**Kick-off: telemedicine telepresence cart**

Hospitals want a specialist at the bedside who is in another building. We will make a cart that ward staff push to the bed and set by hand. The remote doctor then aims its screen and cameras. The cart does not drive itself. Plan for 250 a year, as a premium product.

**Use**
- 15 inch screen, a wide-angle camera and a zoom camera on one head.
- Remote aim: at least 150° each way, 20° up and 55° down, at 90°/s in pan and 60°/s in tilt.
- Staff set the screen's height over at least 200 mm, with no more than 50 N. Its middle must reach 1,450 mm, and it stays where it is left.
- A private handset, USB and network sockets for instruments, and a place for a stethoscope.
- 5 kg on a shelf and 2 kg of cords and small items in a bin.

**Limits**
- Passes a door 2,100 mm high. Parks in 650 × 850 mm, wherever the head points.
- No more than 65 kg.
- Takes a two-handed push of 500 N on the handle with the base held, and 200 N down near the shelf's side edge.

**Power**
- 230 V through a standard C13 cord. The cart draws 55 W and must run 6 hours unplugged.

**Surroundings and safety**
- Wards: disinfectant wipes, spilt drinks, door sills.
- IEC 60601-1, including standing on a 10° slope, resisting a push of 15% of its weight at 1.5 m, and crossing a 10 mm sill.
- The moving head must not trap fingers. Someone forcing it by hand must not break it, and it must not drop when power fails.
- A technician reaches battery and fuses without taking the cart apart.

Processes and suppliers are open.

# The design

## What the brief really loads

The head comes to about 4 kg, its neck and tilt drive to 2.6 kg, and the boom with its pan drive to 5 kg. The lift therefore moves 11.6 kg, or 114 N, against a hand limit of 50 N. The head must also sit well forward of the column, which works against the tipping rules.

## Hanging the head

The head looks down much further than up. At 65° down its chin swings about 185 mm behind the tilt axis, so a post below the screen would be in the way. Hung from above, the head has free space beneath it, and only the smaller upward tilt needs room behind. The neck bends back for that.

| Choice | Taken | Rejected, and why |
|---|---|---|
| Head support | boom overhead, pan axis 278 mm forward | post below: struck by the chin |
| Height | gas spring | counterweight: 11.6 kg more, about 70 kg in all; clamp alone: staff lift 114 N |
| Tilt | self-locking worm | belt: head drops without power unless a brake is added |
| Leads through pan | hollow spindle, limited turn | slip ring: the range doesn't need it, and it must carry Ethernet |

## A lift that floats

The boom is one bent tube, 76 × 50 × 3 mm, on two carriages and a size 15 rail inside the column. About 84 N at the pan axis makes 84 × 0.278 = 23 N m. Carriages 130 mm apart take 180 N each, and the boom leans forward by about 0.8 mm.

The gas spring gives 115 N at mid stroke, within 9 N at the ends, with 20 N of friction. A sprung acetal pad on the boom adds 11 N. Together they hold 31 N, and the hand needs at most 31 + 9 = 40 N. The pad is adjustable, because gas is lost with age. But lost gas, a tighter pad and the coiled lead's pull, still to be measured, share the 10 N left below the hand limit; beyond that the spring must be changed. Ball joints keep side load off the spring's seal.

## Aiming the head

**Pan.** Neck and head have about 0.08 kg m² about this axis. Reaching 90°/s in 0.25 s takes 0.5 N m. The motor gives 0.8 N m through 18:60 teeth, about 2.4 N m after losses, at 108°/s. Two 30 × 47 × 9 bearings stand 47 mm apart; a 40 N side push on the screen, 400 mm lower, loads the lower one with 340 N. Pins stop the axis at 174°, just past its 170°.

**Tilt.** The head's centre of mass lies about 53 mm before the axis: 4 × 9.81 × 0.053 = 2.1 N m. The drive is rated 5.2 N m. With 40 teeth and a 600 rpm gearmotor it reaches 90°/s. The worm's lead angle is 4°, so it holds without power. A disc spring clamps the wheel as a slip clutch: 2.7 kN × 0.11 × 2 faces × 13 mm ≈ 7.7 N m, set to 8 N m on the bench. A forced head slips, and an encoder on the pivot pin keeps the true angle.

**Fingers.** The neck's round end runs 3 mm from the head's back plate and 2 mm from the two cheeks that carry the head, and these gaps don't close as it tilts. Elsewhere neck and head stay at least 25 mm apart, and so do head and boom.

## Keeping it upright

A 10 mm base plate carries a 330 × 280 × 20 mm steel ballast, 14 kg. The centre of mass is estimated at 503 mm high and 147 mm behind the front wheels when they trail, so the cart tips at arctan(147/503) = 16°. More ballast also raises the 15% push, so it does not cure the push test. Before release the casters must stand further out, within the 65 kg, until the centre of mass, found by weighing with head and loads at their worst, lies more than 0.15 × 1,500 = 225 mm inside the wheels on every side; at the sides it is now 190 − 35 = 155 mm. That takes floor space beside beds, and the cart then fits 650 mm, if at all, only with its casters turned lengthwise.

## Pieces, at 250 a year

| Pieces | Material | Process and what it asks |
|---|---|---|
| Base plate, ballast | steel S235 | laser-cut flat, holes drilled |
| Column | 6063-T6 | own extrusion; ribs and screw ports come with the section |
| Boom | 6063-T6 tube | bent soft on a mandrel, then aged |
| Hood | ABS V0 | vacuum formed; 5° draft |
| Duct, bracket, chassis | 5052-H32 | laser-cut and folded |
| Collar | acetal | milled |
| Shelf | ABS | routed from 10 mm sheet |
| Handle | S235 tube | bent |
| Pan housing, gear case, motor mount | 6061-T6 | milled |
| Pan barrel | 6061-T6 | turned |
| Neck arm | 6061-T6 plate | laser-cut, seat bored |
| Spindle; worm and pivot pin | C45; 42CrMo4 | turned; worm journals and pin seats ground |
| Bezel, rear shell, neck covers | PC-ABS V0 | injection moulded; walls drafted |
| Bin | ABS | injection moulded |
| Holster, nose cap | PA12 | nylon powder printing, no tool |

Moulds go where curved walls, bosses and seams must come in one piece. Casters, rail, gas spring, gearmotors, bearings, worm wheel, display, cameras, computer and handset are bought; the power, key and motion boards are our own.

## Leads, spills and power

Supply and Ethernet run up the column as a retractile coil round the gas spring, which takes up the stroke. From the boom's tip the leads hang free for 530 mm, so 170° of pan twists them 320° per metre; they are robot cable. One sleeve carries them past the tilt axis.

The collar roofs the duct behind the column and has a kerb round the boom. A sponge seal closes the hood's opening, and a boot covers the inlet's terminals.

The 25.6 V, 15 Ah battery holds 384 Wh, which is 7 hours at 55 W.

## Building and servicing

1. Bolt up casters, ballast and column; fit battery, charger and power board, then hood and duct.
2. Slide in the boom with its rail. The gas spring enters from below and can be changed that way.
3. Fit bracket, handle, shelf and bin.
4. Build pan unit, neck and head on the bench. The head hangs on two studs while its screws go in.
5. Bleed the spring until the head floats.

For battery and fuses, unplug the cord, take out four screws and slide the hood 200 mm up the column.

## Verdicts

| Target | Result |
|---|---|
| Aim | met: 170° each way, 27° up, 65° down; 108 and 90°/s available |
| Height | met: 250 mm travel, screen middle 1,260 to 1,510 mm |
| Setting force, holding | 40 N and 31 N by estimate; to be tested |
| Door | met: 1,978 mm at the highest, which leaves 122 mm for taller casters |
| Parking | about 580 × 770 mm with the narrow base, casters and head at their worst; width **missed** with the wider base and casters across, at least 2 × (225 + 35 + 97) = 714 mm: they must lock lengthwise, or the buyer be asked for more width; length still to be checked with the wider base and larger casters |
| Mass | about 58 kg as the sum of the pieces, under 65 kg, with about 7 kg left for the wider base and larger casters; to be weighed |
| Running time | met when new; 6 hours uses 86% of the battery, so ageing is to be tested; at 80% capacity it lasts 5.6 hours, **missed**, so it must be replaced before it falls to 86%, or a larger one chosen |
| Handle, 500 N | met with two hands: 95 of the 235 MPa yield in the tube at its screw holes, about 93 of 160 MPa in the bracket's flanges if 35 mm of their height works, 2 kN in each rear column bolt. One hand at a grip is not covered |
| Shelf edge, 200 N | 23 MPa if only the 60 mm over the bracket works; to be tested |
| Shelf 5 kg, bin 2 kg | to be tested |
| 10° slope | 16° empty, and backward arctan(131/552) = 13° with shelf and bin loaded, by estimate; to be tested |
| 15% push at 1.5 m | **missed**: about 56 N tips it with locked casters, or 83 N at the handle; at its 58 kg the test asks for about 86 N |
| 10 mm sill | **missed** when pushed level at the handle |
| Finger gaps | met at the neck's round end, 2 to 3 mm; 25 mm and more elsewhere, but a finger needs 25 mm, so the neck must be drawn in by the mouldings' tolerance |
| Forced head, power loss | clutch and self-locking worm, back-drivable pan motor; to be tested. At the end stops the pins take the hand's force, not the clutch: their strength is to be worked out |
| Spills, wipes | to be tested |
| Screen, cameras, handset, sockets, stethoscope | met: all carried, with four USB sockets and one for the network |
| Mains | met: C14 inlet, supply for 100 to 240 V |
| Rest of IEC 60601-1 | not shown: earthing, leakage current, insulation and heating to be tested |
| Battery and fuses | met: four screws, hood slid up |
| Cost | not costed |

The sill fails by geometry. A 100 mm wheel needs 0.75 N of push for each newton it carries, while each newton at the handle adds 2.7 N to the front wheels. Neither miss can be left for the sake of a short base. Before release, larger casters must be chosen and proved over a 10 mm sill at a walking pace: from a standstill even a 200 mm wheel needs 0.48 N for each newton, and the cart tips before it climbs. As drawn, with the narrow base and the 100 mm wheels, the cart carries the warning sign against pushing and leaning on the column's front, and needs a ramp at sills; the approval route must be settled before release.

Two margins are thin. The tilt motor's peak of 7.8 N m lies just below the clutch's 8 N m, and the bronze wheel is near its limit when the clutch slips. Before release the motor's current limit must come down towards its rated 5.2 N m. The clutch must stay at 8 N m: set lower, it could slip when staff press on the screen's top edge with the lift's 40 N. So a wheel that fails its test needs a stronger bronze. Both go on test first.

design.py (build123d, millimetres) builds the pieces and their assembly, and ends with product, the parts list, where each made piece names the folder of its shop programs. Its other words: bodies: what moves as one, the first standing still; joins: how the copies of a body hold; joints: a tree, each at 0 in the pose drawn; stops: copies that meet at the end of a range; couples: gears, screws, belts and cables; cables: drawn only; order: each copy with the way it comes from, and how far; show: about six seconds of the product at work; carries: the load of its use; yearly: how many are made in a year; spec: the ratings, loads, sizes and flows of such a product; drives: what moves each axis; tools: tool points with their payload. Part 1 of 5:

FILE: design.py
"""Telepresence cart: a hand-set column and boom on four casters, with a hanging pan and tilt head."""
import math
from dataclasses import dataclass
from functools import cache

from build123d import *


PITCH = {3: 0.5, 4: 0.7, 5: 0.8, 6: 1.0, 8: 1.25, 12: 1.75}  # ISO metric coarse
CLEAR = {3: 3.4, 4: 4.5, 5: 5.5, 6: 6.6, 8: 9, 12: 13}
SINK = {3: 6.72, 4: 8.96, 5: 11.2, 8: 17.92}  # heads of ISO 10642
DRILL_POINT = 118
JOURNAL_PRESS, SEAT_PRESS, DOWEL_PRESS = 0.008, 0.02, 0.025  # interference of a shaft in its bearing, of a bearing in its seat, and of a pin in its hole
SEAT_SLIP, LEAD_IN = 0.02, 0.5  # play of a bearing that slips into its seat; chamfer at the mouth of a fit
UP, DOWN, RIGHT, LEFT, BACK, FRONT = (0, 0, 1), (0, 0, -1), (1, 0, 0), (-1, 0, 0), (0, 1, 0), (0, -1, 0)
SIDES = (1, -1)


@dataclass
class Holes:
    """Like holes that start at points and open toward out; kind is "drill", "ream" or "tap"."""

    points: list
    out: tuple
    d: float
    depth: float
    kind: str = "drill"
    blind: bool = False
    sink: float = 0

    @property
    def core(self):
        """The drill's diameter."""
        return {"drill": self.d, "ream": round(self.d - 0.2, 1), "tap": round(self.d - PITCH.get(self.d, 0) + 0.01, 1)}[self.kind]

    @property
    def drilled(self):
        """The depth of the drill's full diameter."""
        return self.depth + self.blind * {"drill": 0, "ream": 1, "tap": 3 * PITCH.get(self.d, 0)}[self.kind]

    @property
    def point(self):
        return self.core / 2 / math.tan(math.radians(DRILL_POINT / 2))

    def places(self, lift=0):
        return [Plane(Vector(p) + Vector(self.out) * lift, z_dir=self.out).location for p in self.points]

    def other_end(self):
        """The same through holes, as seen from the far side."""
        return Holes([tuple(Vector(p) - Vector(self.out) * self.depth) for p in self.points], tuple(-v for v in self.out), self.d, self.depth, self.kind)

    def threads(self):
        return [{"male": False, "d": self.d, "pitch": PITCH[self.d], "from": p, "to": tuple(Vector(p) - Vector(self.out) * self.depth)} for p in self.points]


def at_level(points, z):
    return [(x, y, z) for x, y, *_ in points]


def corners(x, y, centre=(0, 0)):
    return [(centre[0] + i * x, centre[1] + j * y) for i in SIDES for j in SIDES]


def polar(radius, angle):
    return radius * math.cos(math.radians(angle)), radius * math.sin(math.radians(angle))


def turn(point, angle):
    return tuple(Vector(point).rotate(Axis.Z, angle))[:2]


REACH = 278  # column to pan axis
SEAM_Z = 1898  # underside of the boom's nose
PIVOT_Z = 1500  # the tilt axis, which crosses the pan axis
PAN_POSE, TILT_POSE = 16, 4
PAN_RANGE, TILT_UP, TILT_DOWN = 170, 27, 65
LIFT_UP, LIFT_DOWN = 20, 230

# ---- Casters and base. The cart stands on a slope of 10 degrees and stays up in a dead stop from 0.8 m/s,
# but with locked casters 56 N at the head tips it, so it bears the sign against pushing and leaning of IEC 60601-1.
WHEEL_D, WHEEL_W, WHEEL_GAP, TRAIL, CASTER_H = 100, 20, 34, 35, 112
STEM_X, STEM_FRONT, STEM_REAR = 190, -240, 130
STEMS = [(-STEM_X, STEM_FRONT), (STEM_X, STEM_FRONT), (STEM_X, STEM_REAR), (-STEM_X, STEM_REAR)]
CASTER_TURNS = [33, 140, 185, 185]  # from trailing straight back
BASE_MID = (STEM_FRONT + STEM_REAR) / 2
CORNER_R, FRONT_HOLLOW, SIDE_HOLLOW, REAR_HOLLOW = 36, 86, 23, 10  # how far each side curves in between the corners
PLATE_T, BALLAST_T = 10, 20
PLATE_TOP = CASTER_H + PLATE_T
DECK = PLATE_TOP + BALLAST_T  # top of the ballast
BALLAST_X, BALLAST_Y, BALLAST_R = 165, (-162, 118), 15
BALLAST_BOLTS = corners(148, 125, (0, sum(BALLAST_Y) / 2))
HOOD_WALL, HOOD_DRAFT, HOOD_EDGE, HOOD_CROWN = 3, 5, 14, 750
HOOD_LINE = [(-300, 70), (-268, 126), (-230, 168), (-185, 200), (-130, 219), (-50, 226), (10, 224), (70, 208), (120, 178), (185, 110)]  # y, height on the middle line
HOOD_GAP, HOOD_LIFT = 1, 0.5  # round the column, and between its trimmed rim and the plate
HOOD_REAR_GAP = 7  # lets the hood slide up over inlet and switch, to reach battery and fuses
SEAL_W, SEAL_T, SEAL_SQUEEZE = 7, 8, 1.8  # soft sponge under the hood's opening; it grips with about 40 N, so the 14 N hood stays where it is raised to
SILL = (60, 25, 5)  # a pad on the duct's foot fills the notch by which the seal passes inlet and switch
BLOCK_SIZE, BLOCK_TURNS, BLOCK_SCREW_IN = (18, 30, 24), (-7, 7), 11

# ---- Column, an extrusion with four screw ports, two ribs for the duct and two for the rail
COLUMN_W, COLUMN_Y, COLUMN_WALL, COLUMN_R, COLUMN_TOP = 100, (-53, 67), 4, 6, 1076
COLUMN_L, COLUMN_MID, COLUMN_DEPTH = COLUMN_TOP - DECK, sum(COLUMN_Y) / 2, COLUMN_Y[1] - COLUMN_Y[0]
PORTS, PORT_BOSS, PORT_SLIT = corners(40, 50, (0, COLUMN_MID)), 14, 3.4
RIB_X, RIB_T, RIB_H = 45, 4, 14
THICK_WALL, THICK_Y = 8, (35, 55)  # where the side walls are tapped for bracket and holster
RAIL_SCREW_Z = [392 + 120 * k for k in range(4)]
RAIL_RIB, RAIL_PLAY, REST_PIN = 3, 0.3, (4, 8)  # the rail slides down between two ribs onto a pin, and its holes then face the screws
FOOT_NOTCH, FOOT_NOTCH_R = (60, 56), 8  # in the front wall, under the hood: plugs and fingers pass it
COLLAR_OVER, COLLAR_T, COLLAR_R, COLLAR_EDGE, COLLAR_SPIGOT = 9, 12, 8, 1.5, (91.4, 64, 12)
COLLAR_PLAY = 0.8  # the rail guides the boom; the collar clears the tube's tolerance and its coat
ROOF_T, ROOF_OVER, DRIP_GROOVE, KERB = 4, 5, (2, 1.5, 2.5), 3  # the collar's roof over the duct; groove: width, depth, middle from the edge; kerb round the boom

# ---- Lift: size 15 guide rail, carriages and gas spring
RAIL_W, RAIL_H, CARRIAGE, GUIDE_H, CARRIAGE_HOLES = 15, 12.5, (34, 57), 24, 26
CARRIAGE_Z = (612, 742)
BUFFER, STOP_BLOCK_L, STOP_SCREW_PITCH = (25, 8, 12), 26, 13  # a buffer on a block ends the stroke each way; the block has the buffer's section
STOP_REACH = CARRIAGE[1] / 2 + BUFFER[2] + STOP_BLOCK_L / 2
STOP_Z = (CARRIAGE_Z[0] - LIFT_DOWN - STOP_REACH, CARRIAGE_Z[1] + LIFT_UP + STOP_REACH)
RAIL_Z = (STOP_Z[0] - STOP_BLOCK_L / 2, STOP_Z[1] + STOP_BLOCK_L / 2)
# The gas spring stands between two ball joints, and goes in and out from below, through a way in plate and ballast.
BALL_D, BALL_Z, BALL_CATCH, BALL_SOCKET, STRUT_STUD = 13, 15, 0.4, (20, 11, 35), 10  # heights count from the stud's shoulder; socket: diameter, mouth, face
STRUT_ROD, STRUT_TUBE, STRUT_TUBE_L, STRUT_ROD_L, STRUT_TOP, STRUT_WAY = 8, 22, 580, 310, 967, 26  # the tube holds oil over the whole stroke, and the gas above it
STRUT_FOOT, STRUT_FOOT_SCREW_X = (64, 30, 10), 22
STRUT_BLOCK, STRUT_SCREWS, STRUT_POCKET, STRUT_FUNNEL = (40, 38, 34), (14, 28), (22.5, 22), 3  # screws: x, height; pocket: diameter, depth
# The drag is an acetal pad that a spring presses on the boom's rear face: 37 N and 11 N of friction as drawn, 25 N of friction with its screw 5 further in.
DRAG_Z, DRAG_FLANGE, DRAG_BARREL, DRAG_SCREW_X, DRAG_PAD, DRAG_SET_SCREW = 825, (36, 6), (16, 37), 13, (10, 16), (12, 12)
DRAG_WIRE, DRAG_COIL, DRAG_COILS, DRAG_FREE, DRAG_FITTED = 1.4, 9.5, 8, 26, 22
# The supply and the network lead are one retractile twin coil round the gas spring: 140 long when closed, 150 at the lift's lowest and 400 at its highest.
LEAD_D, COIL_R, COIL_TURNS, COIL_Z = 5, 25, 14, (160, 540)
SERVICE_R, SERVICE_TURNS, SERVICE_Z = 15, 4, (1560, 1605)  # a second coil in the boom gives 200 when the pan unit is drawn out, which frees it after 85
CLIP_W, CLIP_LEG, CLIP_WALL, CLIP_REACH, BASE_CLIP_Y, BOOM_CLIP_Z = 10, 2, 1.2, 10, -62, 10  # a P-clip holds the first coil at each end
BASE_COUPLING, COUPLING_CLIP_REACH = (-16, -81), 12  # where the network lead from the hub meets the twin lead

# ---- Boom: a bent tube
BOOM_W, BOOM_D, BOOM_WALL, BOOM_R, BOOM_BEND, BOOM_FOOT = 76, 50, 3, 6, 160, 570
NOSE_L, TIP_Z = 45, 32  # from the pan axis to the tube's end; the tube's middle above the seam
BOOM_RISE = SEAM_Z + TIP_Z - BOOM_BEND - BOOM_FOOT
BOOM_RUN = REACH - NOSE_L - BOOM_BEND

# ---- Behind the column
DUCT_T, DUCT_REAR, DUCT_Z = 2, 122, (280, 1074)
DUCT_SCREW_Y, DUCT_SCREW_Z = COLUMN_Y[1] + RIB_H / 2, (400, 780, 890)
INLET_Z, INLET_CUT, INLET_SCREWS = 395, (28, 48), 40  # IEC 60320 C14 module
SWITCH_Z, SWITCH_CUT = 470, (19.2, 13)
DUCT_STUD, DUCT_STUD_SIZE = (-11, 330), (5, 12)  # earth stud: x, z; thread, length
HUB_Z, HUB_CUT, HUB_SCREWS = 860, (64, 118), (26, 66)  # the hub comes out backward with its plugs on, and a hand reaches the leads and the drag
SHELF_W, SHELF_Y, SHELF_R, SHELF_T, SHELF_Z, SHELF_EDGE = 376, (-40, 260), 130, 10, 1080, (6, 2)
SHELF_SCREWS = corners(36, 20, (0, 158))
BRACKET_T, BRACKET_Y, BRACKET_H, BRACKET_NOSE = 3, (30, 128, 196), 85, 10  # front of the cheeks, front of the web, rear face
BRACKET_RETURN = 35  # the flanges that carry the handle
BRACKET_SCREWS = [(46, 1010), (46, 1055)]  # y, z
HANDLE_D, HANDLE_WALL, HANDLE_X, HANDLE_BEND, HANDLE_END, HANDLE_Z = 22, 2, 140, 45, 38, 1010
HANDLE_SCREW_X, SADDLE_T, HANDLE_SPACER = 32, 3, (10, 20)
BIN_W, BIN_DEPTH, BIN_H, BIN_TOP, BIN_FRONT, BIN_WALL = 326, 120, 164, 710, 69, 2.5
BIN_DRAFT, BIN_LEAN, BIN_BELLY, BIN_EDGE, BIN_TAB, BIN_SCREW_X = 3, 1, 75, 32, (70, 24), 20
BIN_NOTCH, BIN_NOTCH_R = 2 * (RIB_X + DUCT_T) + 2, 4
HOLSTER, HOLSTER_AT, HOLSTER_WALL, HOLSTER_SCREWS = (38, 60, 84), (50, 908), 2.5, (22, 62)
HOLSTER_POCKET, HOLSTER_DRAIN = 45, 8  # the pocket, 55 x 33, takes an adult chest piece of up to 51
HANDSET, HANDSET_AT, CRADLE_T, CRADLE_CUP, CRADLE_SCREWS = (20, 46, 156), (18, 860), 6, (-6, 26), (45, 115)
SIGN, SIGN_Z = (60, 0.5), 950  # the sign against pushing and leaning, on the column's front: diameter, thickness

# ---- Power
BATTERY, BATTERY_AT = (98, 181, 150), (-111, -35)
TRAY_T, TRAY_LIP, STRAP_W, STRAP_FOOT = 1.5, 18, 40, 22
BATTERY_PAD, PAD_FITTED = (STRAP_W, 150, 3), 2  # foam under the strap
STRAP_SCREWS = corners(11, BATTERY[1] / 2 + 15)
CHARGER, CHARGER_AT, CHARGER_FLANGE = (90, 160, 52), (108, -20), 14
CHARGER_SCREWS = corners(22, CHARGER[1] / 2 + 8)
BOARD_T, SPACER_H = 1.6, 10
POWER_BOARD, POWER_BOARD_AT, POWER_BOARD_SCREWS = (112, 68), (0, -126), corners(51, 29)
POWER_PLUGS = {"battery": (-48, -10), "charger": (2, -27), "switch": (44, -12), "head": (COIL_R, 8), "hub": (36, 26)}
EARTH_STUD = (72, 105)

# ---- Pan unit; z counts from the seam
NOSE_H, NOSE_FLOOR, NOSE_BORE, CAP_T, CAP_EDGE = 54, 7, 68, 6, 3
SPIGOT_END, SPIGOT_PLAY, SPIGOT_LEAD = 103, 0.8, 1  # it lies on the wall that it is screwed to, and clears the sides by this play and the top by twice as much
BELT_ROOM, BELT_FLOOR, LEDGE_ROOM, LEDGE_Z = (25, 18), 12, (27.5, 30.5), 26  # half widths at the nose and in the spigot
BARREL_D, BARREL_L, PILOT_D, PILOT_L, BARREL_LIP = 76, 63, 52, 5, (70, 7)
PAN_BEARING = (30, 47, 9)  # 6906
PAN_BEARING_Z = (BARREL_LIP[1] - BARREL_L, -PAN_BEARING[2])
SPINDLE_BORE, SPINDLE_TOP, SPINDLE_THREAD = 20, 35, (24, 1.5)  # where the M30 thread starts, its pitch
CABLE_BUSH = (16, 25, 3, 10)  # lines each mouth of the spindle: bore, flange, its height, length of the shank
FLANGE_D, FLANGE_Z, FOOT_D, FOOT_Z = 68, (-71, -61), 56, -88
STOP_R, STOP_PIN, STOP_OUT, STOP_BUSH = 29.5, (3, 14), 4, 7  # the two pins meet at 174 degrees each way; the fixed one stands in a soft bush
SPINDLE_NUT = (38, 45, 9, (5, 2))  # KMK 6: face, outside, width, slots
KEY, PAN_KEY_Z = (4, 12, 2.5), 10  # DIN 6885 4 x 4: width, length, depth in the shaft
BELT_PITCH, BELT_W, BELT_Z, BELT_BACK, PITCH_LINE = 3, 9, 14.2, 1.3, 0.38  # HTD 3M, 225 long
PULLEY_TEETH, PINION_TEETH, PAN_CENTRES = 60, 18, 49.9
GROOVE_DEPTH, GROOVE_R, GROOVE_FLARE, TOOTH_TIP_R = 1.22, 0.93, 8, 0.3  # the HTD 3M groove
PULLEY_D, PINION_D = (n * BELT_PITCH / math.pi - 2 * PITCH_LINE for n in (PULLEY_TEETH, PINION_TEETH))
PULLEY_Z, PULLEY_HUB, MAGNET_R = (13, 25), 42, 24.5
SENSOR, SENSOR_FLANGE, SENSOR_SCREW_R = (5.4, 9, 5), (33.5, 2), 30.3  # the home sensor stands on the housing's floor, 1 under the magnet's track, in 30 mT; flange: reach, thickness
MOTOR_PLATE_T, MOTOR_PLATE_Y, MOTOR_SLOT = 2, (30, 82), 3
PLATE_SCREWS = [(s * 22.5, 39) for s in SIDES]  # under the nose cap, so that the belt is tensioned in place
COUPLING, COUPLING_Y, COUPLING_Z, TIE, TIE_Y = (10, 44), 50, (35, 45), (4.8, 1.2), 88  # in-line plugs, the supply's square and the network's round, and their cable tie
GEARBOX, GEARBOX_FRONT, PAN_MOTOR, PAN_MOTOR_Z = (32, 43, 22), 11, (25, 48), 10
GEARBOX_SCREWS = [(s * 12.5, y) for s in SIDES for y in (-7.5, 26)]
MOTOR_SHAFT, MOTOR_FLAT = 6, 2.5

# ---- Neck, seen from its side: x runs back from the tilt axis, y up, z along that axis
NECK_W, NECK_WALL, NECK_FULL, NECK_DRAFT = 82, 2.5, 2.8, 1
NECK_TOP, ARM_TOP = SEAM_Z - BARREL_L - 1 - PIVOT_Z, SEAM_Z + FLANGE_Z[0] - PIVOT_Z
# No finger is trapped: the neck's round end stays 3 from the back plate, and the rest of it 25 from shell, pod and microphone through the whole tilt.
KNUCKLE_R, ARM_LEAN, ARM_Z = 49, 38, (14, 26)
NECK_LINE = [  # x, y, depth of the crown
    (14, 48, 4), (31, 55, 4), (45, 71, 5), (63, 94, 6), (83, 127, 6), (98, 160, 6), (102, 186, 6), (93, 217, 6), (66, 245, 6), (25, 255, 5), (-6, 255, 4), (-21, 255, 4), (-30, 258, 4),
    (-36, 267, 4), (-41, 281, 4), (-42, 292, 4), (-42, 305, 4), (-42, 318, 4), (-36, 331.5, 4), (-20, NECK_TOP, 4), (5, NECK_TOP, 4), (32, NECK_TOP - 1, 5), (62, 322, 10),
    (103, 286, 17), (135, 231, 21), (149, 165, 21), (140, 102, 16), (107, 48, 11), (69, 5, 7), *[(*polar(KNUCKLE_R, a), 4) for a in range(315, 89, -25)]]
NECK_SCREWS = [(48, 295), (119, 165), polar(36.5, 180 - ARM_LEAN)]
NECK_BOSS, NECK_WELL, NECK_SEAT = 12, 8, 3
NECK_TONGUE, NECK_REBATE = ((1.35, 2.4), 2.5), (1.2, 3)  # on the right cover and in the left one: insets from the side line, height
# Four leads cross the tilt in one smooth sleeve, which a gland clamps at each end. An elbow lays it along the neck's flank, and it meets the head beside the tilt axis.
SLEEVE_D, SLEEVE_GRIP, GLAND_HOLE, GLAND_FLANGE, GLAND_NUT = 14, 13.4, 25, (30, 3), (22, 5)
NECK_GLAND, ELBOW_D, ELBOW_RISE, ELBOW_REACH = (17, 145), 20, 17, 38  # its place counts as the tilt gear's do
ARM_LINE = [(-27, ARM_TOP, 3), (-27, 305, 8), (38, 283, 40), (108, 234, 50), (108, 143, 40)]  # x, y, radius along its inner edge
ARM_BACK = [(129, 136, 50), (129, 236, 65), (50, 312, 20), (27, 318, 6), (27, ARM_TOP, 3)]
ARM_BOLTS = [(s * 19, SEAM_Z + (FOOT_Z + FLANGE_Z[0]) / 2 - PIVOT_Z) for s in SIDES]

# ---- Tilt gear; y runs along the arm, x toward the worm
MODULE, WHEEL_TEETH, WORM_PITCH_D, PRESSURE_ANGLE, BACKLASH = 1, 40, 14, 20, 0.05
WHEEL_PITCH_D, LEAD = MODULE * WHEEL_TEETH, math.pi * MODULE
TILT_CENTRES = (WHEEL_PITCH_D + WORM_PITCH_D) / 2
WHEEL_RIM, WHEEL_FACE, WHEEL_BORE = 43, 10, 16
WORM_L, WORM_SEATS, WORM_END, END_PLAY = 18, (-14, 16), 32, 0.05
PIN_D, PIN_FLATS, TILT_BEARING = 12, 9, (12, 28, 8)  # 6001
CLUTCH_FLANGE, CLUTCH_WASHER, CLUTCH_SLOT = 38, (34, 1.5), (4, 6.2)  # washer: diameter, thickness; slots for its tabs: width, floor's radius
DISC_SPRING, DISC_FITTED = (31.5, 16.3, 1.75), 2.1  # DIN 2093 A 31.5, 2.45 high when free: 2.7 kN as fitted
CLUTCH_THREAD, CLUTCH_NUT = (15, 1), (21, 25, 5, (4, 2))  # KM 2: face, outside, width, slots
TILT_STOP_R, TILT_STOP_PIN, TILT_STOP_FLAT, TILT_STOP_Z = 18.5, (6, 16), 9.6, 9  # the flat meets the pin 1 degree past each end of the range
WORM_BEARINGS = ((6, 19, 6), (10, 22, 6))  # 626 and 6900
CASE_R, CASE_X, CASE_Y, CASE_Z, CASE_ROOM, CASE_CORNER = 30, 41, (-25, 32), -26, 44, 10
CASE_SCREWS, CASE_DOWELS = [(-12, 23), (-20, -16.5), (11, -21.5), (14, 25)], [(-26, 0), (2, 26)]
MOUNT_T, MOUNT_BORE, MOUNT_SCREWS = 6, 16, [(-13, 20), (6, 20), (-18, -7)]
TILT_MOTOR, TILT_MOTOR_SCREWS = (32, 36, 30, 54), [polar(13, a) for a in (45, 135, 225, 315)]  # gearhead and motor: diameter, length
ENCODER, ENCODER_SCREWS, ENCODER_COLLAR = (28, 7), [(s * 19, 0) for s in SIDES], (20, 4.5)
CHEEK_T, CHEEK_R, CHEEK_BASE, CHEEK_SCREW = 8, 15, 64, 20
CHEEK_X = NECK_W / 2 + 2

# ---- Head, seen from behind: y up from the screen's middle, z back from the bezel's face
SCREEN, DISPLAY, DISPLAY_Z, DISPLAY_SCREWS = (304, 228), (326.5, 253.5), (3.5, 16), corners(155, 116)
HEAD_W, HEAD_TOP, HEAD_BOTTOM, HEAD_R, CHIN_R, CHIN_CORNER = 356, 142, -214, 22, 314, 20
POD_W, POD_TOP, POD_R, POD_BLEND, BUMP_W, BUMP_TOP = 154, 208, 36, 10, 30, 226
POD_FOOT, POD_FOOT_R = 116, 17
BROW_Y, BROW_SLOPE = 192, 14  # above the lenses the pod's face leans back
SHELL_WALL, SHELL_DRAFT, BEZEL_H, BEZEL_EDGE = 2.5, 2, 16, 5
BAND_H, HEAD_DEPTH, POD_DEPTH, SHELL_STEP, SHELL_EDGE = 9, 58.5, 68, 3.5, 10
PIVOT_UP, PIVOT_BACK = 10, 80
STANDOFF_H, BACK_PLATE, BACK_PLATE_T, PLATE_GAP = 8, 116, 4, 1.5  # the plate lies on the chassis's steel standoffs, in a window of the shell
BACK_PLATE_Z = BEZEL_H + STANDOFF_H
RECESS, RECESS_Z, RECESS_DRAFT, RECESS_EDGE = 128, BACK_PLATE_Z + BACK_PLATE_T, 12, 4
VESA = corners(50, 50, (0, PIVOT_UP))  # VESA 100
PILOT_PIN, PILOT_PINS = (4, 16), [(s * 32, PIVOT_UP + 50) for s in SIDES]  # the head hangs on them while its screws go in
HEAD_GLAND = (92, PIVOT_UP)
SEAM_TONGUE, SEAM_GROOVE, SEAM_LIP = ((1.35, SHELL_WALL), 4.5), ((1.2, 2.65), 5.5), 3.9  # the bezel's tongue in the shell's groove, all round: insets from the outline, height
SEAM_CORD = ((1.3, 2.55), 1.4)  # sponge in the groove's floor, which the tongue squeezes by 0.4
RIM_SCREWS, RIM_WELL, RIM_BOSS = {POD_DEPTH: [(0, 186)], HEAD_DEPTH: [(s * 40, -186) for s in SIDES]}, (10, 14), (8, 4.05)  # they close pod and chin; inside and outside of a well, outside and inside of a boss
SHELL_SCREWS, VENTS = corners(148, 100), (128, 10, 40, 3, 7, 11)  # vents: x, y, length, width, pitch, count
CHASSIS, CHASSIS_T, CAMERA_SHELF = (346, 242), 2, (128, 129, 62)  # shelf: width, top face, rear edge
CHASSIS_SCREWS = [(s * 168.5, y) for s in SIDES for y in (-108, 0, 108)]
LENS_Y, WIDE_X, ZOOM_X = 158, 42, -34
WIDE_RING, ZOOM_RING = (58, 8, 40), (76, 24, 54)  # diameter, height, spigot
WIDE_CAMERA, ZOOM_CAMERA, CAMERA_SCREW_Z = (40, 50, 58), (50, 58, 60), (32, 52)
MIC_Y, MIC_D, MIC_OUT = 206, 13, 10
SPEAKER_X, SPEAKER_Y, SPEAKER_D, GRILLE = 70, -164, 45, (8, 5.4, 1.6, 22)  # grille: slots, pitch, width, radius
BADGE, BADGE_Y = (62, 50), -177
PANEL_T, PANEL_IN, PANEL_TOP, PANEL_BAND, PANEL_LOBE = 0.8, 7, -124, -146, 98
LEFT_KEYS = [[(152, -141, 10), (152, -149, 10)], [(130, -140, 8.5), (130, -157, 8.5)], [(110, -140, 8.5), (110, -157, 8.5)]]  # each key spans two circles
RIGHT_KEYS = [[(-101, -137, 6), (-148, -137, 6)], [(-118, -162, 15.5), (-144, -154, 7.5)]]
LEFT_BUTTONS = [(152, -147), (130, -140), (130, -156), (110, -140), (110, -156)]
RIGHT_BUTTONS = [(-116, -137), (-146, -137), (-144, -154), *((-118 + x, -162 + y) for x, y in (polar(10, a) for a in (0, 90, 180, 270))), (-118, -162)]
POWER_LAMP = (152, -136)  # it shines through the silicone
KEY_OUT, KEY_PLAY = 2, 0.3
KEY_WEB, KEY_FLEX, KEY_BOARD_Z, SWITCH_H, SWITCH_GAP = SHELL_WALL + 0.8, 2, 9, 1.5, 0.35  # the web's back, and its free width round the keys
KEY_BOARD_SCREWS = [(s * x, y) for s in SIDES for x, y in ((168, -137), (105, -184), (80, -133))]
KEY_PLUG = (40, -133)
MOTION_BOARD, MOTION_BOARD_AT, MOTION_BOARD_TURN, MOTION_BOARD_SCREWS = (84, 130), (122, 10), 180, corners(37, 60)
MOTION_PLUGS = {"supply": (-32, 42), "pan": (-32, 18), "tilt": (-32, -5), "keys": (-32, -40), "computer": (0, -56)}
COMPUTER, COMPUTER_AT, COMPUTER_SCREWS, SINK_H = (72, 100), (-120, 10), corners(32, 46), 12  # Pico-ITX
FAN, FAN_SCREWS = (40, 10), corners(16, 16)
AMPLIFIER, AMPLIFIER_AT, AMPLIFIER_SCREWS = (70, 36), (0, -96), corners(31, 14)
ANTENNA, ANTENNA_AT = (50, 12, 0.6), (100, -85)


# ---- Features that are added to the open BuildPart


def block(x, y, z, mode=Mode.ADD):
    """A box between pairs of limits."""
    with Locations((sum(x) / 2, sum(y) / 2, sum(z) / 2)):
        Box(abs(x[1] - x[0]), abs(y[1] - y[0]), abs(z[1] - z[0]), mode=mode)


def span(size, middle=0):
    return middle - size / 2, middle + size / 2


def rod(d, z, at=((0, 0),), plane=Plane.XY, mode=Mode.ADD):
    """Cylinders square to a plane, between two heights above it."""
    with Locations(*[plane.location * Pos(x, y, sum(z) / 2) for x, y in at]):
        Cylinder(d / 2, abs(z[1] - z[0]), mode=mode)


def prism(sketch, z, plane=Plane.XY, mode=Mode.ADD):
    """A sketch extruded between two heights above a plane."""
    extrude(plane.offset(min(z)) * sketch, abs(z[1] - z[0]), dir=plane.z_dir, mode=mode)


def section(profile):
    """Half the section of a round piece, from (diameter, z) corners."""
    with BuildSketch(Plane.XZ, mode=Mode.PRIVATE) as half:
        Polygon(*[(d / 2, z) for d, z in profile], align=None)
    return half.sketch


def turned(profile, mode=Mode.ADD):
    revolve(section(profile), Axis.Z, mode=mode)


def post(d, z, at, draft=1, mode=Mode.ADD):
    """Round bosses or core pins that narrow from z[0] to z[1]."""
    tip = d - 2 * abs(z[1] - z[0]) * math.tan(math.radians(draft))
    with Locations(*at):
        add(Solid.revolve(section([(0, z[0]), (d, z[0]), (tip, z[1]), (0, z[1])]).face(), 360, Axis.Z), mode=mode)


def bore(*patterns):
    """Cuts holes with their countersinks; a blind one ends in the drill's point."""
    for h in patterns:
        mouth = [(h.sink, 0), (h.d, (h.d - h.sink) / 2)] if h.sink else [(h.d, 0)]
        beyond = [(h.core, -h.depth), (h.core, -h.drilled)] if h.drilled > h.depth else []
        cutter = Solid.revolve(section([(0, 0), *mouth, (h.d, -h.depth), *beyond, (0, -h.drilled - h.blind * h.point)]).face(), 360, Axis.Z)
        with Locations(*h.places()):
            add(cutter, mode=Mode.SUBTRACT)


def pad(size, radius, at=(0, 0)):
    with BuildSketch(mode=Mode.PRIVATE) as sketch:
        with Locations(at):
            RectangleRounded(*size, radius) if radius else Rectangle(*size)
    return sketch.sketch


def rounded(points):
    """A polygon from (x, y) or (x, y, radius) corners."""
    with BuildSketch(mode=Mode.PRIVATE) as sketch:
        Polygon(*[p[:2] for p in points], align=None)
        for x, y, *radius in points:
            if radius and radius[0]:
                fillet(sketch.vertices().sort_by_distance((x, y, 0))[0], radius[0])
    return sketch.sketch


def link(a, b, grow=0):
    """The outline of a band round two circles (x, y, radius)."""
    ra, rb, way = a[2] + grow, b[2] + grow, Vector(b[:2]) - Vector(a[:2])
    heading, spread = math.degrees(math.atan2(way.Y, way.X)), math.degrees(math.acos((ra - rb) / way.length))
    on = lambda c, r, angle: Vector(c[:2]) + Vector(polar(r, heading + angle))
    with BuildSketch(mode=Mode.PRIVATE) as sketch:
        with BuildLine():
            ThreePointArc(on(a, ra, spread), on(a, ra, 180), on(a, ra, -spread))
            Line(on(a, ra, -spread), on(b, rb, -spread))
            ThreePointArc(on(b, rb, -spread), on(b, rb, 0), on(b, rb, spread))
            Line(on(b, rb, spread), on(a, ra, spread))
        make_face()
    return sketch.sketch


def hull(circles, grow=0):
    """The outline of a band round several circles (x, y, radius)."""
    with BuildSketch(mode=Mode.PRIVATE) as plan:
        for k, a in enumerate(circles):
            for b in circles[:k]:
                add(link(a, b, grow))
    return plan.sketch


def drafted(outline, z, draft, inset=0, edge=0):
    """A solid that narrows by draft from z[0] to z[1], with that end's edge rounded; outline(inset) gives its sections."""
    narrower = abs(z[1] - z[0]) * math.tan(math.radians(draft))
    with BuildPart(mode=Mode.PRIVATE) as body:
        loft([Pos(0, 0, z[0]) * outline(inset), Pos(0, 0, z[1]) * outline(inset + narrower)], ruled=True)
        if edge:
            fillet(body.edges().filter_by_position(Axis.Z, z[1] - 0.01, z[1] + 0.01), edge)
    return body.part


def rim(outline, insets, z, draft=1):
    """A tongue or groove between two insets of an outline, which thins from z[0] to z[1]."""
    return drafted(outline, z, draft, insets[0]) - drafted(outline, z, -draft, insets[1])


def folded(line, thickness):
    """The section of a bent sheet from its middle line; inner radii are one thickness."""
    with BuildSketch(mode=Mode.PRIVATE) as sketch:
        with BuildLine():
            FilletPolyline(*line, radius=1.5 * thickness)
            offset(amount=thickness / 2, side=Side.BOTH, closed=True)
        make_face()
        for end, before in ((line[0], line[1]), (line[-1], line[-2])):
            way = (Vector(end) - Vector(before)).normalized()
            with Locations(Plane(Vector(end) + way * thickness / 2, x_dir=way, z_dir=UP).location):
                Rectangle(thickness, thickness * 1.02, mode=Mode.SUBTRACT)
    return sketch.sketch


def d_shape(d, flat):
    """A shaft's section with one flat, that far from its axis."""
    with BuildSketch(mode=Mode.PRIVATE) as sketch:
        Circle(d / 2)
        with Locations((flat + d / 2, 0)):
            Rectangle(d, d, mode=Mode.SUBTRACT)
    return sketch.sketch


# ---- Base


def hollow_arc(half_chord, hollow):
    """A side that curves in between two corners: its centre's distance from their line, and its radius."""
    distance = (half_chord**2 - hollow**2) / (2 * hollow)
    return distance, distance - CORNER_R + hollow


FRONT_ARC, SIDE_ARC, REAR_ARC = hollow_arc(STEM_X, FRONT_HOLLOW), hollow_arc(STEM_REAR - BASE_MID, SIDE_HOLLOW), hollow_arc(STEM_X, REAR_HOLLOW)
ARC_CENTRES = [(0, STEM_FRONT - FRONT_ARC[0]), (STEM_X + SIDE_ARC[0], BASE_MID), (0, STEM_REAR + REAR_ARC[0]), (-STEM_X - SIDE_ARC[0], BASE_MID)]
HOOD_BLOCKS = [Pos(ARC_CENTRES[k]) * Rot(0, 0, a + b) * Pos(-SIDE_ARC[1], 0) for k, a in ((1, 0), (3, 180)) for b in BLOCK_TURNS]


def base_outline(inset=0):
    toward = lambda stem, centre: Vector(stem) + (Vector(centre) - Vector(stem)).normalized() * (CORNER_R - inset)
    with BuildSketch(mode=Mode.PRIVATE) as plan:
        with BuildLine():
            for k, (stem, centre, arc) in enumerate(zip(STEMS, ARC_CENTRES, (FRONT_ARC, SIDE_ARC, REAR_ARC, SIDE_ARC))):
                RadiusArc(toward(stem, ARC_CENTRES[k - 1]), toward(stem, centre), inset - CORNER_R)
                RadiusArc(toward(stem, centre), toward(STEMS[(k + 1) % 4], centre), arc[1] + inset)
        make_face()
    return plan.sketch


def shifted(points, by):
    return [(x + by[0], y + by[1]) for x, y in points]


PLATE_HOLES = {
    "ballast": Holes(at_level(BALLAST_BOLTS, PLATE_T), UP, 8, PLATE_T, "tap"),
    "column": Holes(at_level(PORTS, 0), DOWN, CLEAR[8], PLATE_T),
    "strut foot": Holes([(s * STRUT_FOOT_SCREW_X, 0, 0) for s in SIDES], DOWN, 6, PLATE_T, "tap"),
    "hood": Holes([tuple((place * Pos(-BLOCK_SCREW_IN - HOOD_WALL, 0)).position) for place in HOOD_BLOCKS], DOWN, CLEAR[5], PLATE_T)}


def deck_taps(points, d):
    return Holes(at_level(points, BALLAST_T), UP, d, 2 * d + 2, "tap", blind=True)


BALLAST_HOLES = {
    "bolts": Holes(at_level(BALLAST_BOLTS, BALLAST_T), UP, CLEAR[8], BALLAST_T),
    "column": Holes(at_level(PORTS, BALLAST_T), UP, CLEAR[8], BALLAST_T),
    "clips": deck_taps([(COIL_R - CLIP_REACH, BASE_CLIP_Y), *shifted([BASE_COUPLING], (0, COUPLING_CLIP_REACH))], 3),
    "strap": deck_taps(shifted(STRAP_SCREWS, BATTERY_AT), 5),
    "charger": deck_taps(shifted(CHARGER_SCREWS, CHARGER_AT), 4),
    "board": deck_taps(shifted(POWER_BOARD_SCREWS, POWER_BOARD_AT), 3),
    "earth": deck_taps([EARTH_STUD], 5)}


def base_plate_flat():
    with BuildSketch(mode=Mode.PRIVATE) as flat:
        add(base_outline())
        with Locations(*STEMS):
            Circle(CLEAR[12] / 2, mode=Mode.SUBTRACT)
        Circle(STRUT_WAY / 2, mode=Mode.SUBTRACT)
    return flat.sketch


def make_base_plate():
    with BuildPart() as plate:
        extrude(base_plate_flat(), PLATE_T, dir=UP)
        bore(*PLATE_HOLES.values())
    return plate.part


def ballast_flat():
    with BuildSketch(mode=Mode.PRIVATE) as flat:
        add(pad((2 * BALLAST_X, BALLAST_Y[1] - BALLAST_Y[0]), BALLAST_R, (0, sum(BALLAST_Y) / 2)))
        Circle(STRUT_WAY / 2, mode=Mode.SUBTRACT)
    return flat.sketch


def make_ballast():
    with BuildPart() as ballast:
        extrude(ballast_flat(), BALLAST_T)
        bore(*BALLAST_HOLES.values())
    return ballast.part


@cache
def hood_body(inset=0):
    """The hood as a solid: leaning walls under a top that is crowned across and falls to front and rear."""
    top = max(z for _, z in HOOD_LINE)
    line = Edge.make_spline([Vector(0, y, z) for y, z in HOOD_LINE])
    spots = [line @ (k / 12) + (line % (k / 12)).cross(Vector(RIGHT)) * inset for k in range(13)]
    axis = Axis((0, 0, top - HOOD_CROWN), BACK)
    with BuildSketch(Plane.YZ, mode=Mode.PRIVATE) as side:
        with BuildLine():
            crown = Spline(*[(p.Y, p.Z) for p in spots])
            Polyline(crown @ 1, (spots[-1].Y, -60), (spots[0].Y, -60), crown @ 0)
        make_face()
    with BuildPart(mode=Mode.PRIVATE) as body:
        add(drafted(base_outline, (0, top + 5), HOOD_DRAFT, inset))
        revolve(side.sketch.rotate(axis, -30), axis, 60, mode=Mode.INTERSECT)
        fillet(body.faces().sort_by(Axis.Z)[-1].edges(), HOOD_EDGE - inset)
    return body.part


def hood_opening():
    front, rear = COLUMN_Y[0] - HOOD_GAP, DUCT_REAR + HOOD_REAR_GAP
    return pad((COLUMN_W + 2 * HOOD_GAP, rear - front), COLUMN_R + HOOD_GAP, (0, (front + rear) / 2))


def make_hood():
    with BuildPart() as hood:  # the formed wall thins toward the rim and is drawn even
        add(hood_body())
        add(hood_body(HOOD_WALL), mode=Mode.SUBTRACT)
        prism(hood_opening(), (150, 250), mode=Mode.SUBTRACT)
    return hood.part


def make_hood_seal():
    """Stuck under the hood's top, wider over the rear gap, and drawn as far into the column and the duct as they squeeze it."""
    front, rear = COLUMN_Y[0] + SEAL_SQUEEZE, DUCT_REAR - SEAL_SQUEEZE
    right = [(COLUMN_W / 2 - SEAL_SQUEEZE, front, COLUMN_R - SEAL_SQUEEZE), (COLUMN_W / 2 - SEAL_SQUEEZE, COLUMN_Y[1] - SEAL_SQUEEZE, 2), (RIB_X + DUCT_T - SEAL_SQUEEZE, COLUMN_Y[1] - SEAL_SQUEEZE), (RIB_X + DUCT_T - SEAL_SQUEEZE, rear, 2 * DUCT_T - SEAL_SQUEEZE),
             (SILL[0] / 2 - SEAL_SQUEEZE, rear), (SILL[0] / 2 - SEAL_SQUEEZE, rear + SILL[2])]
    with BuildPart() as seal:
        add(hood_body(HOOD_WALL))
        block(span(2 * (right[0][0] + SEAL_W)), (front - SEAL_W, rear + SEAL_W + HOOD_REAR_GAP), (100, 250), mode=Mode.INTERSECT)
        add(Pos(0, 0, -SEAL_T) * seal.part, mode=Mode.SUBTRACT)
        prism(rounded([*right, *[(-x, *rest) for x, *rest in right[::-1]]]), (100, 250), mode=Mode.SUBTRACT)
    return seal.part


def make_hood_block():
    """Bonded inside the hood's side wall, whose cone it follows; it takes an M5 insert."""
    depth, width, height = BLOCK_SIZE
    with BuildPart() as piece:
        block((-HOOD_WALL - depth, 0), span(width), (0, height))
        with Locations((SIDE_ARC[1], 0)):
            radii = [SIDE_ARC[1] + HOOD_WALL + (z - HOOD_LIFT) * math.tan(math.radians(HOOD_DRAFT)) for z in (0, height)]
            Cone(*radii, height, align=(Align.CENTER, Align.CENTER, Align.MIN), mode=Mode.SUBTRACT)
        rod(6, (0, 13), [(-HOOD_WALL - BLOCK_SCREW_IN, 0)], mode=Mode.SUBTRACT)
    return piece.part


TRAY_HALF, TRAY_END = BATTERY[0] / 2 + TRAY_T * 1.5, BATTERY[1] / 2 + TRAY_T + STRAP_FOOT
TRAY_LINE = [(-TRAY_HALF, TRAY_LIP), (-TRAY_HALF, TRAY_T / 2), (TRAY_HALF, TRAY_T / 2), (TRAY_HALF, TRAY_LIP)]


def make_battery_tray():
    with BuildPart() as tray:
        prism(folded(TRAY_LINE, TRAY_T), span(BATTERY[1]), Plane.XZ)
        prism(pad((STRAP_W, 2 * TRAY_END), 4), (0, TRAY_T))
        rod(CLEAR[5], (0, TRAY_T), STRAP_SCREWS, mode=Mode.SUBTRACT)
    return tray.part


STRAP_HALF, STRAP_TOP = BATTERY[1] / 2 + TRAY_T * 1.5, BATTERY[2] + PAD_FITTED + TRAY_T / 2
STRAP_LINE = [(-TRAY_END, TRAY_T / 2), (-STRAP_HALF, TRAY_T / 2), (-STRAP_HALF, STRAP_TOP), (STRAP_HALF, STRAP_TOP), (STRAP_HALF, TRAY_T / 2), (TRAY_END, TRAY_T / 2)]


def make_battery_strap():
    with BuildPart() as strap:
        prism(folded(STRAP_LINE, TRAY_T), span(STRAP_W), Plane.YZ)
        rod(CLEAR[5], (0, TRAY_T), STRAP_SCREWS, mode=Mode.SUBTRACT)
    return strap.part


def bare_board(outline, screws, d=3.2):
    with BuildPart() as board:
        prism(outline, (0, BOARD_T))
        rod(d, (0, BOARD_T), screws, mode=Mode.SUBTRACT)
    return board.part


def make_power_board():
    return bare_board(pad(POWER_BOARD, 3), POWER_BOARD_SCREWS)


# ---- Column and lift


def column_section():
    with BuildSketch(mode=Mode.PRIVATE) as profile:
        with Locations((0, COLUMN_MID)):
            RectangleRounded(COLUMN_W, COLUMN_DEPTH, COLUMN_R)
            RectangleRounded(COLUMN_W - 2 * COLUMN_WALL, COLUMN_DEPTH - 2 * COLUMN_WALL, COLUMN_R - COLUMN_WALL, mode=Mode.SUBTRACT)
        with Locations(*[(s * (RIB_X - RIB_T / 2), COLUMN_Y[1] + RIB_H / 2 - 0.5) for s in SIDES]):
            Rectangle(RIB_T, RIB_H + 1)
        with Locations(*[(s * (COLUMN_W - THICK_WALL) / 2, sum(THICK_Y) / 2) for s in SIDES]):
            Rectangle(THICK_WALL, THICK_Y[1] - THICK_Y[0])
        with Locations(*[(s * (RAIL_W / 2 + RAIL_PLAY + RAIL_RIB / 2), COLUMN_Y[0] + COLUMN_WALL) for s in SIDES]):
            Rectangle(RAIL_RIB, 2 * RAIL_RIB)
        for x, y in PORTS:
            outward = Vector(math.copysign(1, x), math.copysign(1, y - COLUMN_MID))
            with Locations(Vector(x, y) + outward * 3.5):
                Rectangle(7, 7)
            with Locations((x, y)):
                Circle(PORT_BOSS / 2)
                Circle(COLUMN_HOLES["foot"].core / 2, mode=Mode.SUBTRACT)
            with Locations(Vector(x, y) - outward * 4):
                Rectangle(8, PORT_SLIT, rotation=45 * outward.X * outward.Y, mode=Mode.SUBTRACT)
    return profile.sketch


def on_column(side, points, x=COLUMN_W / 2):
    """Points (y, height above the floor) on one side of the column, in its own coordinates."""
    return [(side * x, y, z - DECK) for y, z in points]


DUCT_SCREWS = [(DUCT_SCREW_Y, z) for z in DUCT_SCREW_Z]
COLUMN_HOLES = {
    "foot": Holes(at_level(PORTS, 0), DOWN, 8, 28, "tap", blind=True),
    "top": Holes(at_level(PORTS, COLUMN_L), UP, 8, 22, "tap", blind=True),
    "rail": Holes([(0, COLUMN_Y[0], z - DECK) for z in RAIL_SCREW_Z], FRONT, CLEAR[5], COLUMN_WALL, sink=SINK[5]),
    "rest": Holes([(0, COLUMN_Y[0], RAIL_Z[0] - REST_PIN[0] / 2 - 0.1 - DECK)], FRONT, REST_PIN[0] - DOWEL_PRESS, COLUMN_WALL, "ream"),
    "drag": Holes([(0, COLUMN_Y[1], DRAG_Z - DECK)], BACK, DRAG_BARREL[0] + 0.5, COLUMN_WALL),
    "drag screws": Holes([(s * DRAG_SCREW_X, COLUMN_Y[1], DRAG_Z - DECK) for s in SIDES], BACK, 4, COLUMN_WALL, "tap"),
    "duct right": Holes(on_column(1, DUCT_SCREWS, RIB_X), RIGHT, 4, RIB_T, "tap"),
    "duct left": Holes(on_column(-1, DUCT_SCREWS, RIB_X), LEFT, 4, RIB_T, "tap"),
    "bracket right": Holes(on_column(1, BRACKET_SCREWS), RIGHT, 5, THICK_WALL, "tap"),
    "bracket left": Holes(on_column(-1, BRACKET_SCREWS), LEFT, 5, THICK_WALL, "tap"),
    "holster": Holes(on_column(1, [(HOLSTER_AT[0], HOLSTER_AT[1] + z) for z in HOLSTER_SCREWS]), RIGHT, 4, THICK_WALL, "tap"),
    "cradle": Holes(on_column(-1, [(HANDSET_AT[0], HANDSET_AT[1] + z) for z in CRADLE_SCREWS]), LEFT, 4, COLUMN_WALL, "tap")}


NOTCH_OUTLINE, NOTCH_DEPTH = pad((FOOT_NOTCH[0], FOOT_NOTCH[1] + 20), FOOT_NOTCH_R, (0, FOOT_NOTCH[1] / 2 - 10)), COLUMN_WALL + RAIL_RIB + 0.5


def make_column():
    with BuildPart() as column:
        extrude(column_section(), COLUMN_L, dir=UP)
        prism(NOTCH_OUTLINE, (-COLUMN_Y[0] - NOTCH_DEPTH, -COLUMN_Y[0]), Plane.XZ, Mode.SUBTRACT)
        bore(*COLUMN_HOLES.values())
    return column.part


COLLAR_SIZE = (COLUMN_W + 2 * COLLAR_OVER, COLUMN_DEPTH + 2 * COLLAR_OVER)
COLLAR_HOLES = Holes(at_level(PORTS, COLLAR_T), UP, CLEAR[8], COLLAR_T, sink=SINK[8])
COLLAR_OUTLINE, COLLAR_PLUG = pad(COLLAR_SIZE, COLLAR_R, (0, COLUMN_MID)), pad(COLLAR_SPIGOT[:2], 8)
COLLAR_BORE, COLLAR_KERB = (pad((BOOM_W + 2 * grow, BOOM_D + 2 * grow), BOOM_R + grow) for grow in (COLLAR_PLAY, COLLAR_PLAY + KERB))


def roof_outline(inset=0):
    front, rear = COLUMN_Y[0] - COLLAR_OVER, DUCT_REAR + ROOF_OVER
    return pad((COLLAR_SIZE[0] - 2 * inset, rear - front - 2 * inset), COLLAR_R - inset, (0, (front + rear) / 2))


def make_collar():
    """It caps the column and roofs the duct: what is spilt on the shelf drips off its edge, outside both."""
    width, depth, inset = DRIP_GROOVE
    with BuildPart() as collar:
        extrude(COLLAR_OUTLINE, COLLAR_T)
        chamfer(collar.edges().group_by(Axis.Z)[-1], COLLAR_EDGE)
        extrude(COLLAR_KERB, COLLAR_T + KERB)
        extrude(roof_outline(), ROOF_T)
        extrude(roof_outline(inset - width / 2) - roof_outline(inset + width / 2), depth, dir=UP, mode=Mode.SUBTRACT)
        extrude(COLLAR_PLUG, -COLLAR_SPIGOT[2])
        prism(COLLAR_BORE, (-COLLAR_SPIGOT[2], COLLAR_T + KERB), mode=Mode.SUBTRACT)
        bore(COLLAR_HOLES)
    return collar.part


CARRIAGE_SCREWS = [p for z in CARRIAGE_Z for p in corners(CARRIAGE_HOLES / 2, CARRIAGE_HOLES / 2, (0, z - BOOM_FOOT))]
SPIGOT_SCREWS = [(s * 27, y) for s in SIDES for y in (54, 96)]
STRUT_BLOCK_Z = STRUT_TOP + BALL_SOCKET[2] - STRUT_POCKET[1] - BOOM_FOOT

BOOM_HOLES = {
    "access": Holes([(x, BOOM_D / 2, z) for x, z in CARRIAGE_SCREWS], BACK, 9, BOOM_WALL),
    "carriage": Holes([(x, BOOM_WALL - BOOM_D / 2, z) for x, z in CARRIAGE_SCREWS], BACK, CLEAR[4], BOOM_WALL),
    "strut": Holes([(s * STRUT_SCREWS[0], BOOM_D / 2, STRUT_BLOCK_Z + STRUT_SCREWS[1]) for s in SIDES], BACK, CLEAR[6], BOOM_WALL),
    "clip access": Holes([(COIL_R - CLIP_REACH, -BOOM_D / 2, BOOM_CLIP_Z)], FRONT, 7, BOOM_WALL),
    "clip": Holes([(COIL_R - CLIP_REACH, BOOM_D / 2, BOOM_CLIP_Z)], BACK, 3, BOOM_WALL, "tap"),
    "tip": Holes([(x, y - REACH, BOOM_RISE + BOOM_BEND - BOOM_D / 2) for x, y in SPIGOT_SCREWS], DOWN, CLEAR[4], BOOM_WALL)}


def make_boom():
    with BuildPart() as boom:
        with BuildLine(Plane.YZ) as path:
            FilletPolyline((0, 0), (0, BOOM_RISE + BOOM_BEND), (-BOOM_BEND - BOOM_RUN, BOOM_RISE + BOOM_BEND), radius=BOOM_BEND)
        with BuildSketch():
            RectangleRounded(BOOM_W, BOOM_D, BOOM_R)
            RectangleRounded(BOOM_W - 2 * BOOM_WALL, BOOM_D - 2 * BOOM_WALL, BOOM_R - BOOM_WALL, mode=Mode.SUBTRACT)
        sweep(path=path.line)
        bore(*BOOM_HOLES.values())
    return boom.part


STRUT_BLOCK_BACK = BOOM_D / 2 - BOOM_WALL
STRUT_BLOCK_HOLES = {
    "stud": Holes([(0, 0, STRUT_POCKET[1])], DOWN, 8, STRUT_BLOCK[2] - STRUT_POCKET[1], "tap"),
    "boom": Holes([(s * STRUT_SCREWS[0], STRUT_BLOCK_BACK, STRUT_SCREWS[1]) for s in SIDES], BACK, 6, 15, "tap", blind=True)}


def make_strut_block():
    """Screwed to the boom's rear wall and clear of the other three, so the tube's tolerance doesn't matter; its funnel leads the gas spring's socket onto the ball."""
    (width, depth, height), (d, floor) = STRUT_BLOCK, STRUT_POCKET
    with BuildPart() as piece:
        block(span(width), (STRUT_BLOCK_BACK - depth, STRUT_BLOCK_BACK), (0, height))
        turned([(0, 0), (d + 2 * STRUT_FUNNEL, 0), (d, STRUT_FUNNEL), (d, floor), (0, floor)], Mode.SUBTRACT)
        bore(*STRUT_BLOCK_HOLES.values())
    return piece.part


STRUT_FOOT_HOLES = {
    "stud": Holes([(0, 0, 0)], UP, 8, STRUT_FOOT[2], "tap"),
    "plate": Holes(at_level(PLATE_HOLES["strut foot"].points, -STRUT_FOOT[2]), DOWN, CLEAR[6], STRUT_FOOT[2])}


def make_strut_foot():
    """It carries the lower ball, and shuts the gas spring's way under the base plate."""
    length, width, thickness = STRUT_FOOT
    with BuildPart() as foot:
        block(span(length), span(width), (-thickness, 0))
        bore(*STRUT_FOOT_HOLES.values())
    return foot.part


STOP_BLOCK_HOLES = Holes([(0, BUFFER[1], s * STOP_SCREW_PITCH / 2) for s in SIDES], BACK, CLEAR[4], BUFFER[1], sink=SINK[4])


def make_stop_block():
    with BuildPart() as piece:
        block(span(BUFFER[0]), (0, BUFFER[1]), span(STOP_BLOCK_L))
        bore(STOP_BLOCK_HOLES)
    return piece.part


DRAG_OUTSIDE = [(DRAG_BARREL[0] - 2 * LEAD_IN, -DRAG_BARREL[1]), (DRAG_BARREL[0], LEAD_IN - DRAG_BARREL[1]), (DRAG_BARREL[0], 0), (DRAG_FLANGE[0], 0),
                (DRAG_FLANGE[0], DRAG_FLANGE[1] - LEAD_IN), (DRAG_FLANGE[0] - 2 * LEAD_IN, DRAG_FLANGE[1])]
DRAG_HOLES = {
    "set screw": Holes([(0, 0, DRAG_FLANGE[1])], UP, DRAG_SET_SCREW[0], 18, "tap", blind=True),
    "column": Holes([(s * DRAG_SCREW_X, 0, DRAG_FLANGE[1]) for s in SIDES], UP, CLEAR[4], DRAG_FLANGE[1])}


def make_drag_body():
    """Its flange lies on the column's rear face; pad and spring slide in the thread's core hole."""
    core = DRAG_HOLES["set screw"].core
    with BuildPart() as body:
        turned([(core, -DRAG_BARREL[1]), *DRAG_OUTSIDE, (core, DRAG_FLANGE[1])])
        bore(*DRAG_HOLES.values())
    return body.part


def make_drag_pad():
    with BuildPart() as piece:
        rod(DRAG_PAD[0], (0, DRAG_PAD[1]))
    return piece.part


def make_drag_spring():
    with BuildPart() as spring:
        rod(DRAG_COIL, (0, DRAG_FITTED))
        rod(DRAG_COIL - 2 * DRAG_WIRE, (0, DRAG_FITTED), mode=Mode.SUBTRACT)
    return spring.part


# ---- Duct, shelf, handle, bin and holster

DUCT_L, DUCT_DEPTH = DUCT_Z[1] - DUCT_Z[0], DUCT_REAR - COLUMN_Y[1] - 0.5
DUCT_LINE = [(s * (RIB_X + DUCT_T / 2), y) for s, y in ((-1, -DUCT_DEPTH), (-1, -DUCT_T / 2), (1, -DUCT_T / 2), (1, -DUCT_DEPTH))]
INLET_NUTS = [(s * INLET_SCREWS / 2, INLET_Z) for s in SIDES]
BIN_NUTS = [(s * BIN_SCREW_X, BIN_TOP + BIN_TAB[1] / 2) for s in SIDES]
HUB_NUTS = corners(*HUB_SCREWS, (0, HUB_Z))
CLINCH_HOLE = {3: 4.2, 4: 5.4, 6: 8.75}
JACK_AT, JACK_HOLE = (100, 830), 20  # y, z of the grommet for the handset's lead; the hole passes a USB-A plug of 16 x 8


def duct_back():
    """What is cut out of the duct's back, in x and height above the floor."""
    with BuildSketch(mode=Mode.PRIVATE) as cuts:
        for size, z, radius in ((INLET_CUT, INLET_Z, 2), (SWITCH_CUT, SWITCH_Z, 0.5), (HUB_CUT, HUB_Z, 4)):
            add(pad(size, radius, (0, z)))
        for points, d in ((INLET_NUTS + HUB_NUTS, CLINCH_HOLE[3]), (BIN_NUTS, CLINCH_HOLE[4]), ([DUCT_STUD], DUCT_STUD_SIZE[0])):
            with Locations(*points):
                Circle(d / 2)
        with Locations((0, 515)):
            with GridLocations(0, 8, 1, 4):
                SlotOverall(50, 3)
    return cuts.sketch


def make_duct():
    """It carries the inlet, the main switch and the ports, and vents the hood."""
    with BuildPart() as duct:
        prism(folded(DUCT_LINE, DUCT_T), (0, DUCT_L))
        prism(Pos(0, -DUCT_Z[0]) * duct_back(), (0, DUCT_T), Plane.XZ, Mode.SUBTRACT)
        rod(CLEAR[4], span(COLUMN_W), [(y - DUCT_REAR, z - DUCT_Z[0]) for y, z in DUCT_SCREWS], Plane.YZ, Mode.SUBTRACT)
        rod(JACK_HOLE, (-COLUMN_W / 2, 0), [(JACK_AT[0] - DUCT_REAR, JACK_AT[1] - DUCT_Z[0])], Plane.YZ, Mode.SUBTRACT)
    return duct.part


SHELF_OUTLINE = pad((SHELF_W, SHELF_Y[1] - SHELF_Y[0]), SHELF_R, (0, sum(SHELF_Y) / 2))
SHELF_NOTCH = pad((COLLAR_SIZE[0] + 1, COLLAR_SIZE[1] + 1), COLLAR_R + 0.5, (0, COLUMN_MID))
SHELF_HOLES = Holes(at_level(SHELF_SCREWS, 0), DOWN, 5, 7)


def make_shelf():
    with BuildPart() as shelf:
        extrude(SHELF_OUTLINE, SHELF_T)
        fillet(shelf.edges().group_by(Axis.Z)[0], SHELF_EDGE[0])
        fillet(shelf.edges().group_by(Axis.Z)[-1], SHELF_EDGE[1])
        extrude(SHELF_NOTCH, SHELF_T, mode=Mode.SUBTRACT)
        bore(SHELF_HOLES)
    return shelf.part


BRACKET_X, BRACKET_FOLD = COLUMN_W / 2 + BRACKET_T, 2 * BRACKET_T  # outside half width; outside radius of the bends
BRACKET_SIDE_END = BRACKET_Y[2] - BRACKET_FOLD - 2
BRACKET_CHEEK = [(BRACKET_Y[1], -BRACKET_FOLD), (BRACKET_Y[1], -BRACKET_NOSE, 2), (BRACKET_Y[0], -BRACKET_NOSE, 6), (BRACKET_Y[0], -BRACKET_H, 6),
                 (BRACKET_SIDE_END, -BRACKET_H), (BRACKET_SIDE_END, -BRACKET_FOLD)]
RETURN_TOP = -BRACKET_FOLD - 4
HANDLE_NUTS = [(s * HANDLE_SCREW_X, HANDLE_Z - SHELF_Z) for s in SIDES]


def make_shelf_bracket():
    mid, leg, rear = BRACKET_X - BRACKET_T / 2, -BRACKET_FOLD - 1, BRACKET_Y[2] - BRACKET_T / 2
    with BuildPart() as bracket:
        prism(folded([(-mid, leg), (-mid, -BRACKET_T / 2), (mid, -BRACKET_T / 2), (mid, leg)], BRACKET_T), (-BRACKET_SIDE_END, -BRACKET_Y[1]), Plane.XZ)
        for s in SIDES:
            prism(rounded(BRACKET_CHEEK), span(BRACKET_T, s * mid), Plane.YZ)
            prism(folded([(s * mid, BRACKET_SIDE_END - 5), (s * mid, rear), (s * (BRACKET_X - BRACKET_RETURN), rear)], BRACKET_T), (-BRACKET_H, RETURN_TOP))
        rod(CLEAR[5], span(2 * BRACKET_X), [(y, z - SHELF_Z) for y, z in BRACKET_SCREWS], Plane.YZ, Mode.SUBTRACT)
        rod(CLEAR[4], (-BRACKET_T, 0), SHELF_SCREWS, mode=Mode.SUBTRACT)
        rod(CLINCH_HOLE[6], span(BRACKET_T, -rear), HANDLE_NUTS, Plane.XZ, Mode.SUBTRACT)
    return bracket.part


HANDLE_TIP = -HANDLE_BEND - HANDLE_END
HANDLE_HOLES = Holes([(x, HANDLE_D / 2, 0) for x, _ in HANDLE_NUTS], BACK, CLEAR[6], HANDLE_D)
SPACER_HOLES = Holes(HANDLE_HOLES.points, BACK, HANDLE_SPACER[0] + 0.2, 2 * HANDLE_WALL)
SPACER_FOOT = HANDLE_D / 2 + math.sqrt((HANDLE_D / 2 - HANDLE_WALL) ** 2 - (HANDLE_SPACER[0] / 2) ** 2)  # the spacers stand on the tube's far wall, so that the screws can't crush it


def make_handle():
    with BuildPart() as handle:
        with BuildLine() as path:
            FilletPolyline((-HANDLE_X, HANDLE_TIP), (-HANDLE_X, 0), (HANDLE_X, 0), (HANDLE_X, HANDLE_TIP), radius=HANDLE_BEND)
        with BuildSketch(Plane((-HANDLE_X, HANDLE_TIP, 0), z_dir=BACK)):
            Circle(HANDLE_D / 2)
            Circle(HANDLE_D / 2 - HANDLE_WALL, mode=Mode.SUBTRACT)
        sweep(path=path.line)
        bore(HANDLE_HOLES, SPACER_HOLES)
    return handle.part


BIN_Y = (BIN_FRONT - DUCT_REAR, BIN_FRONT - DUCT_REAR + BIN_DEPTH)
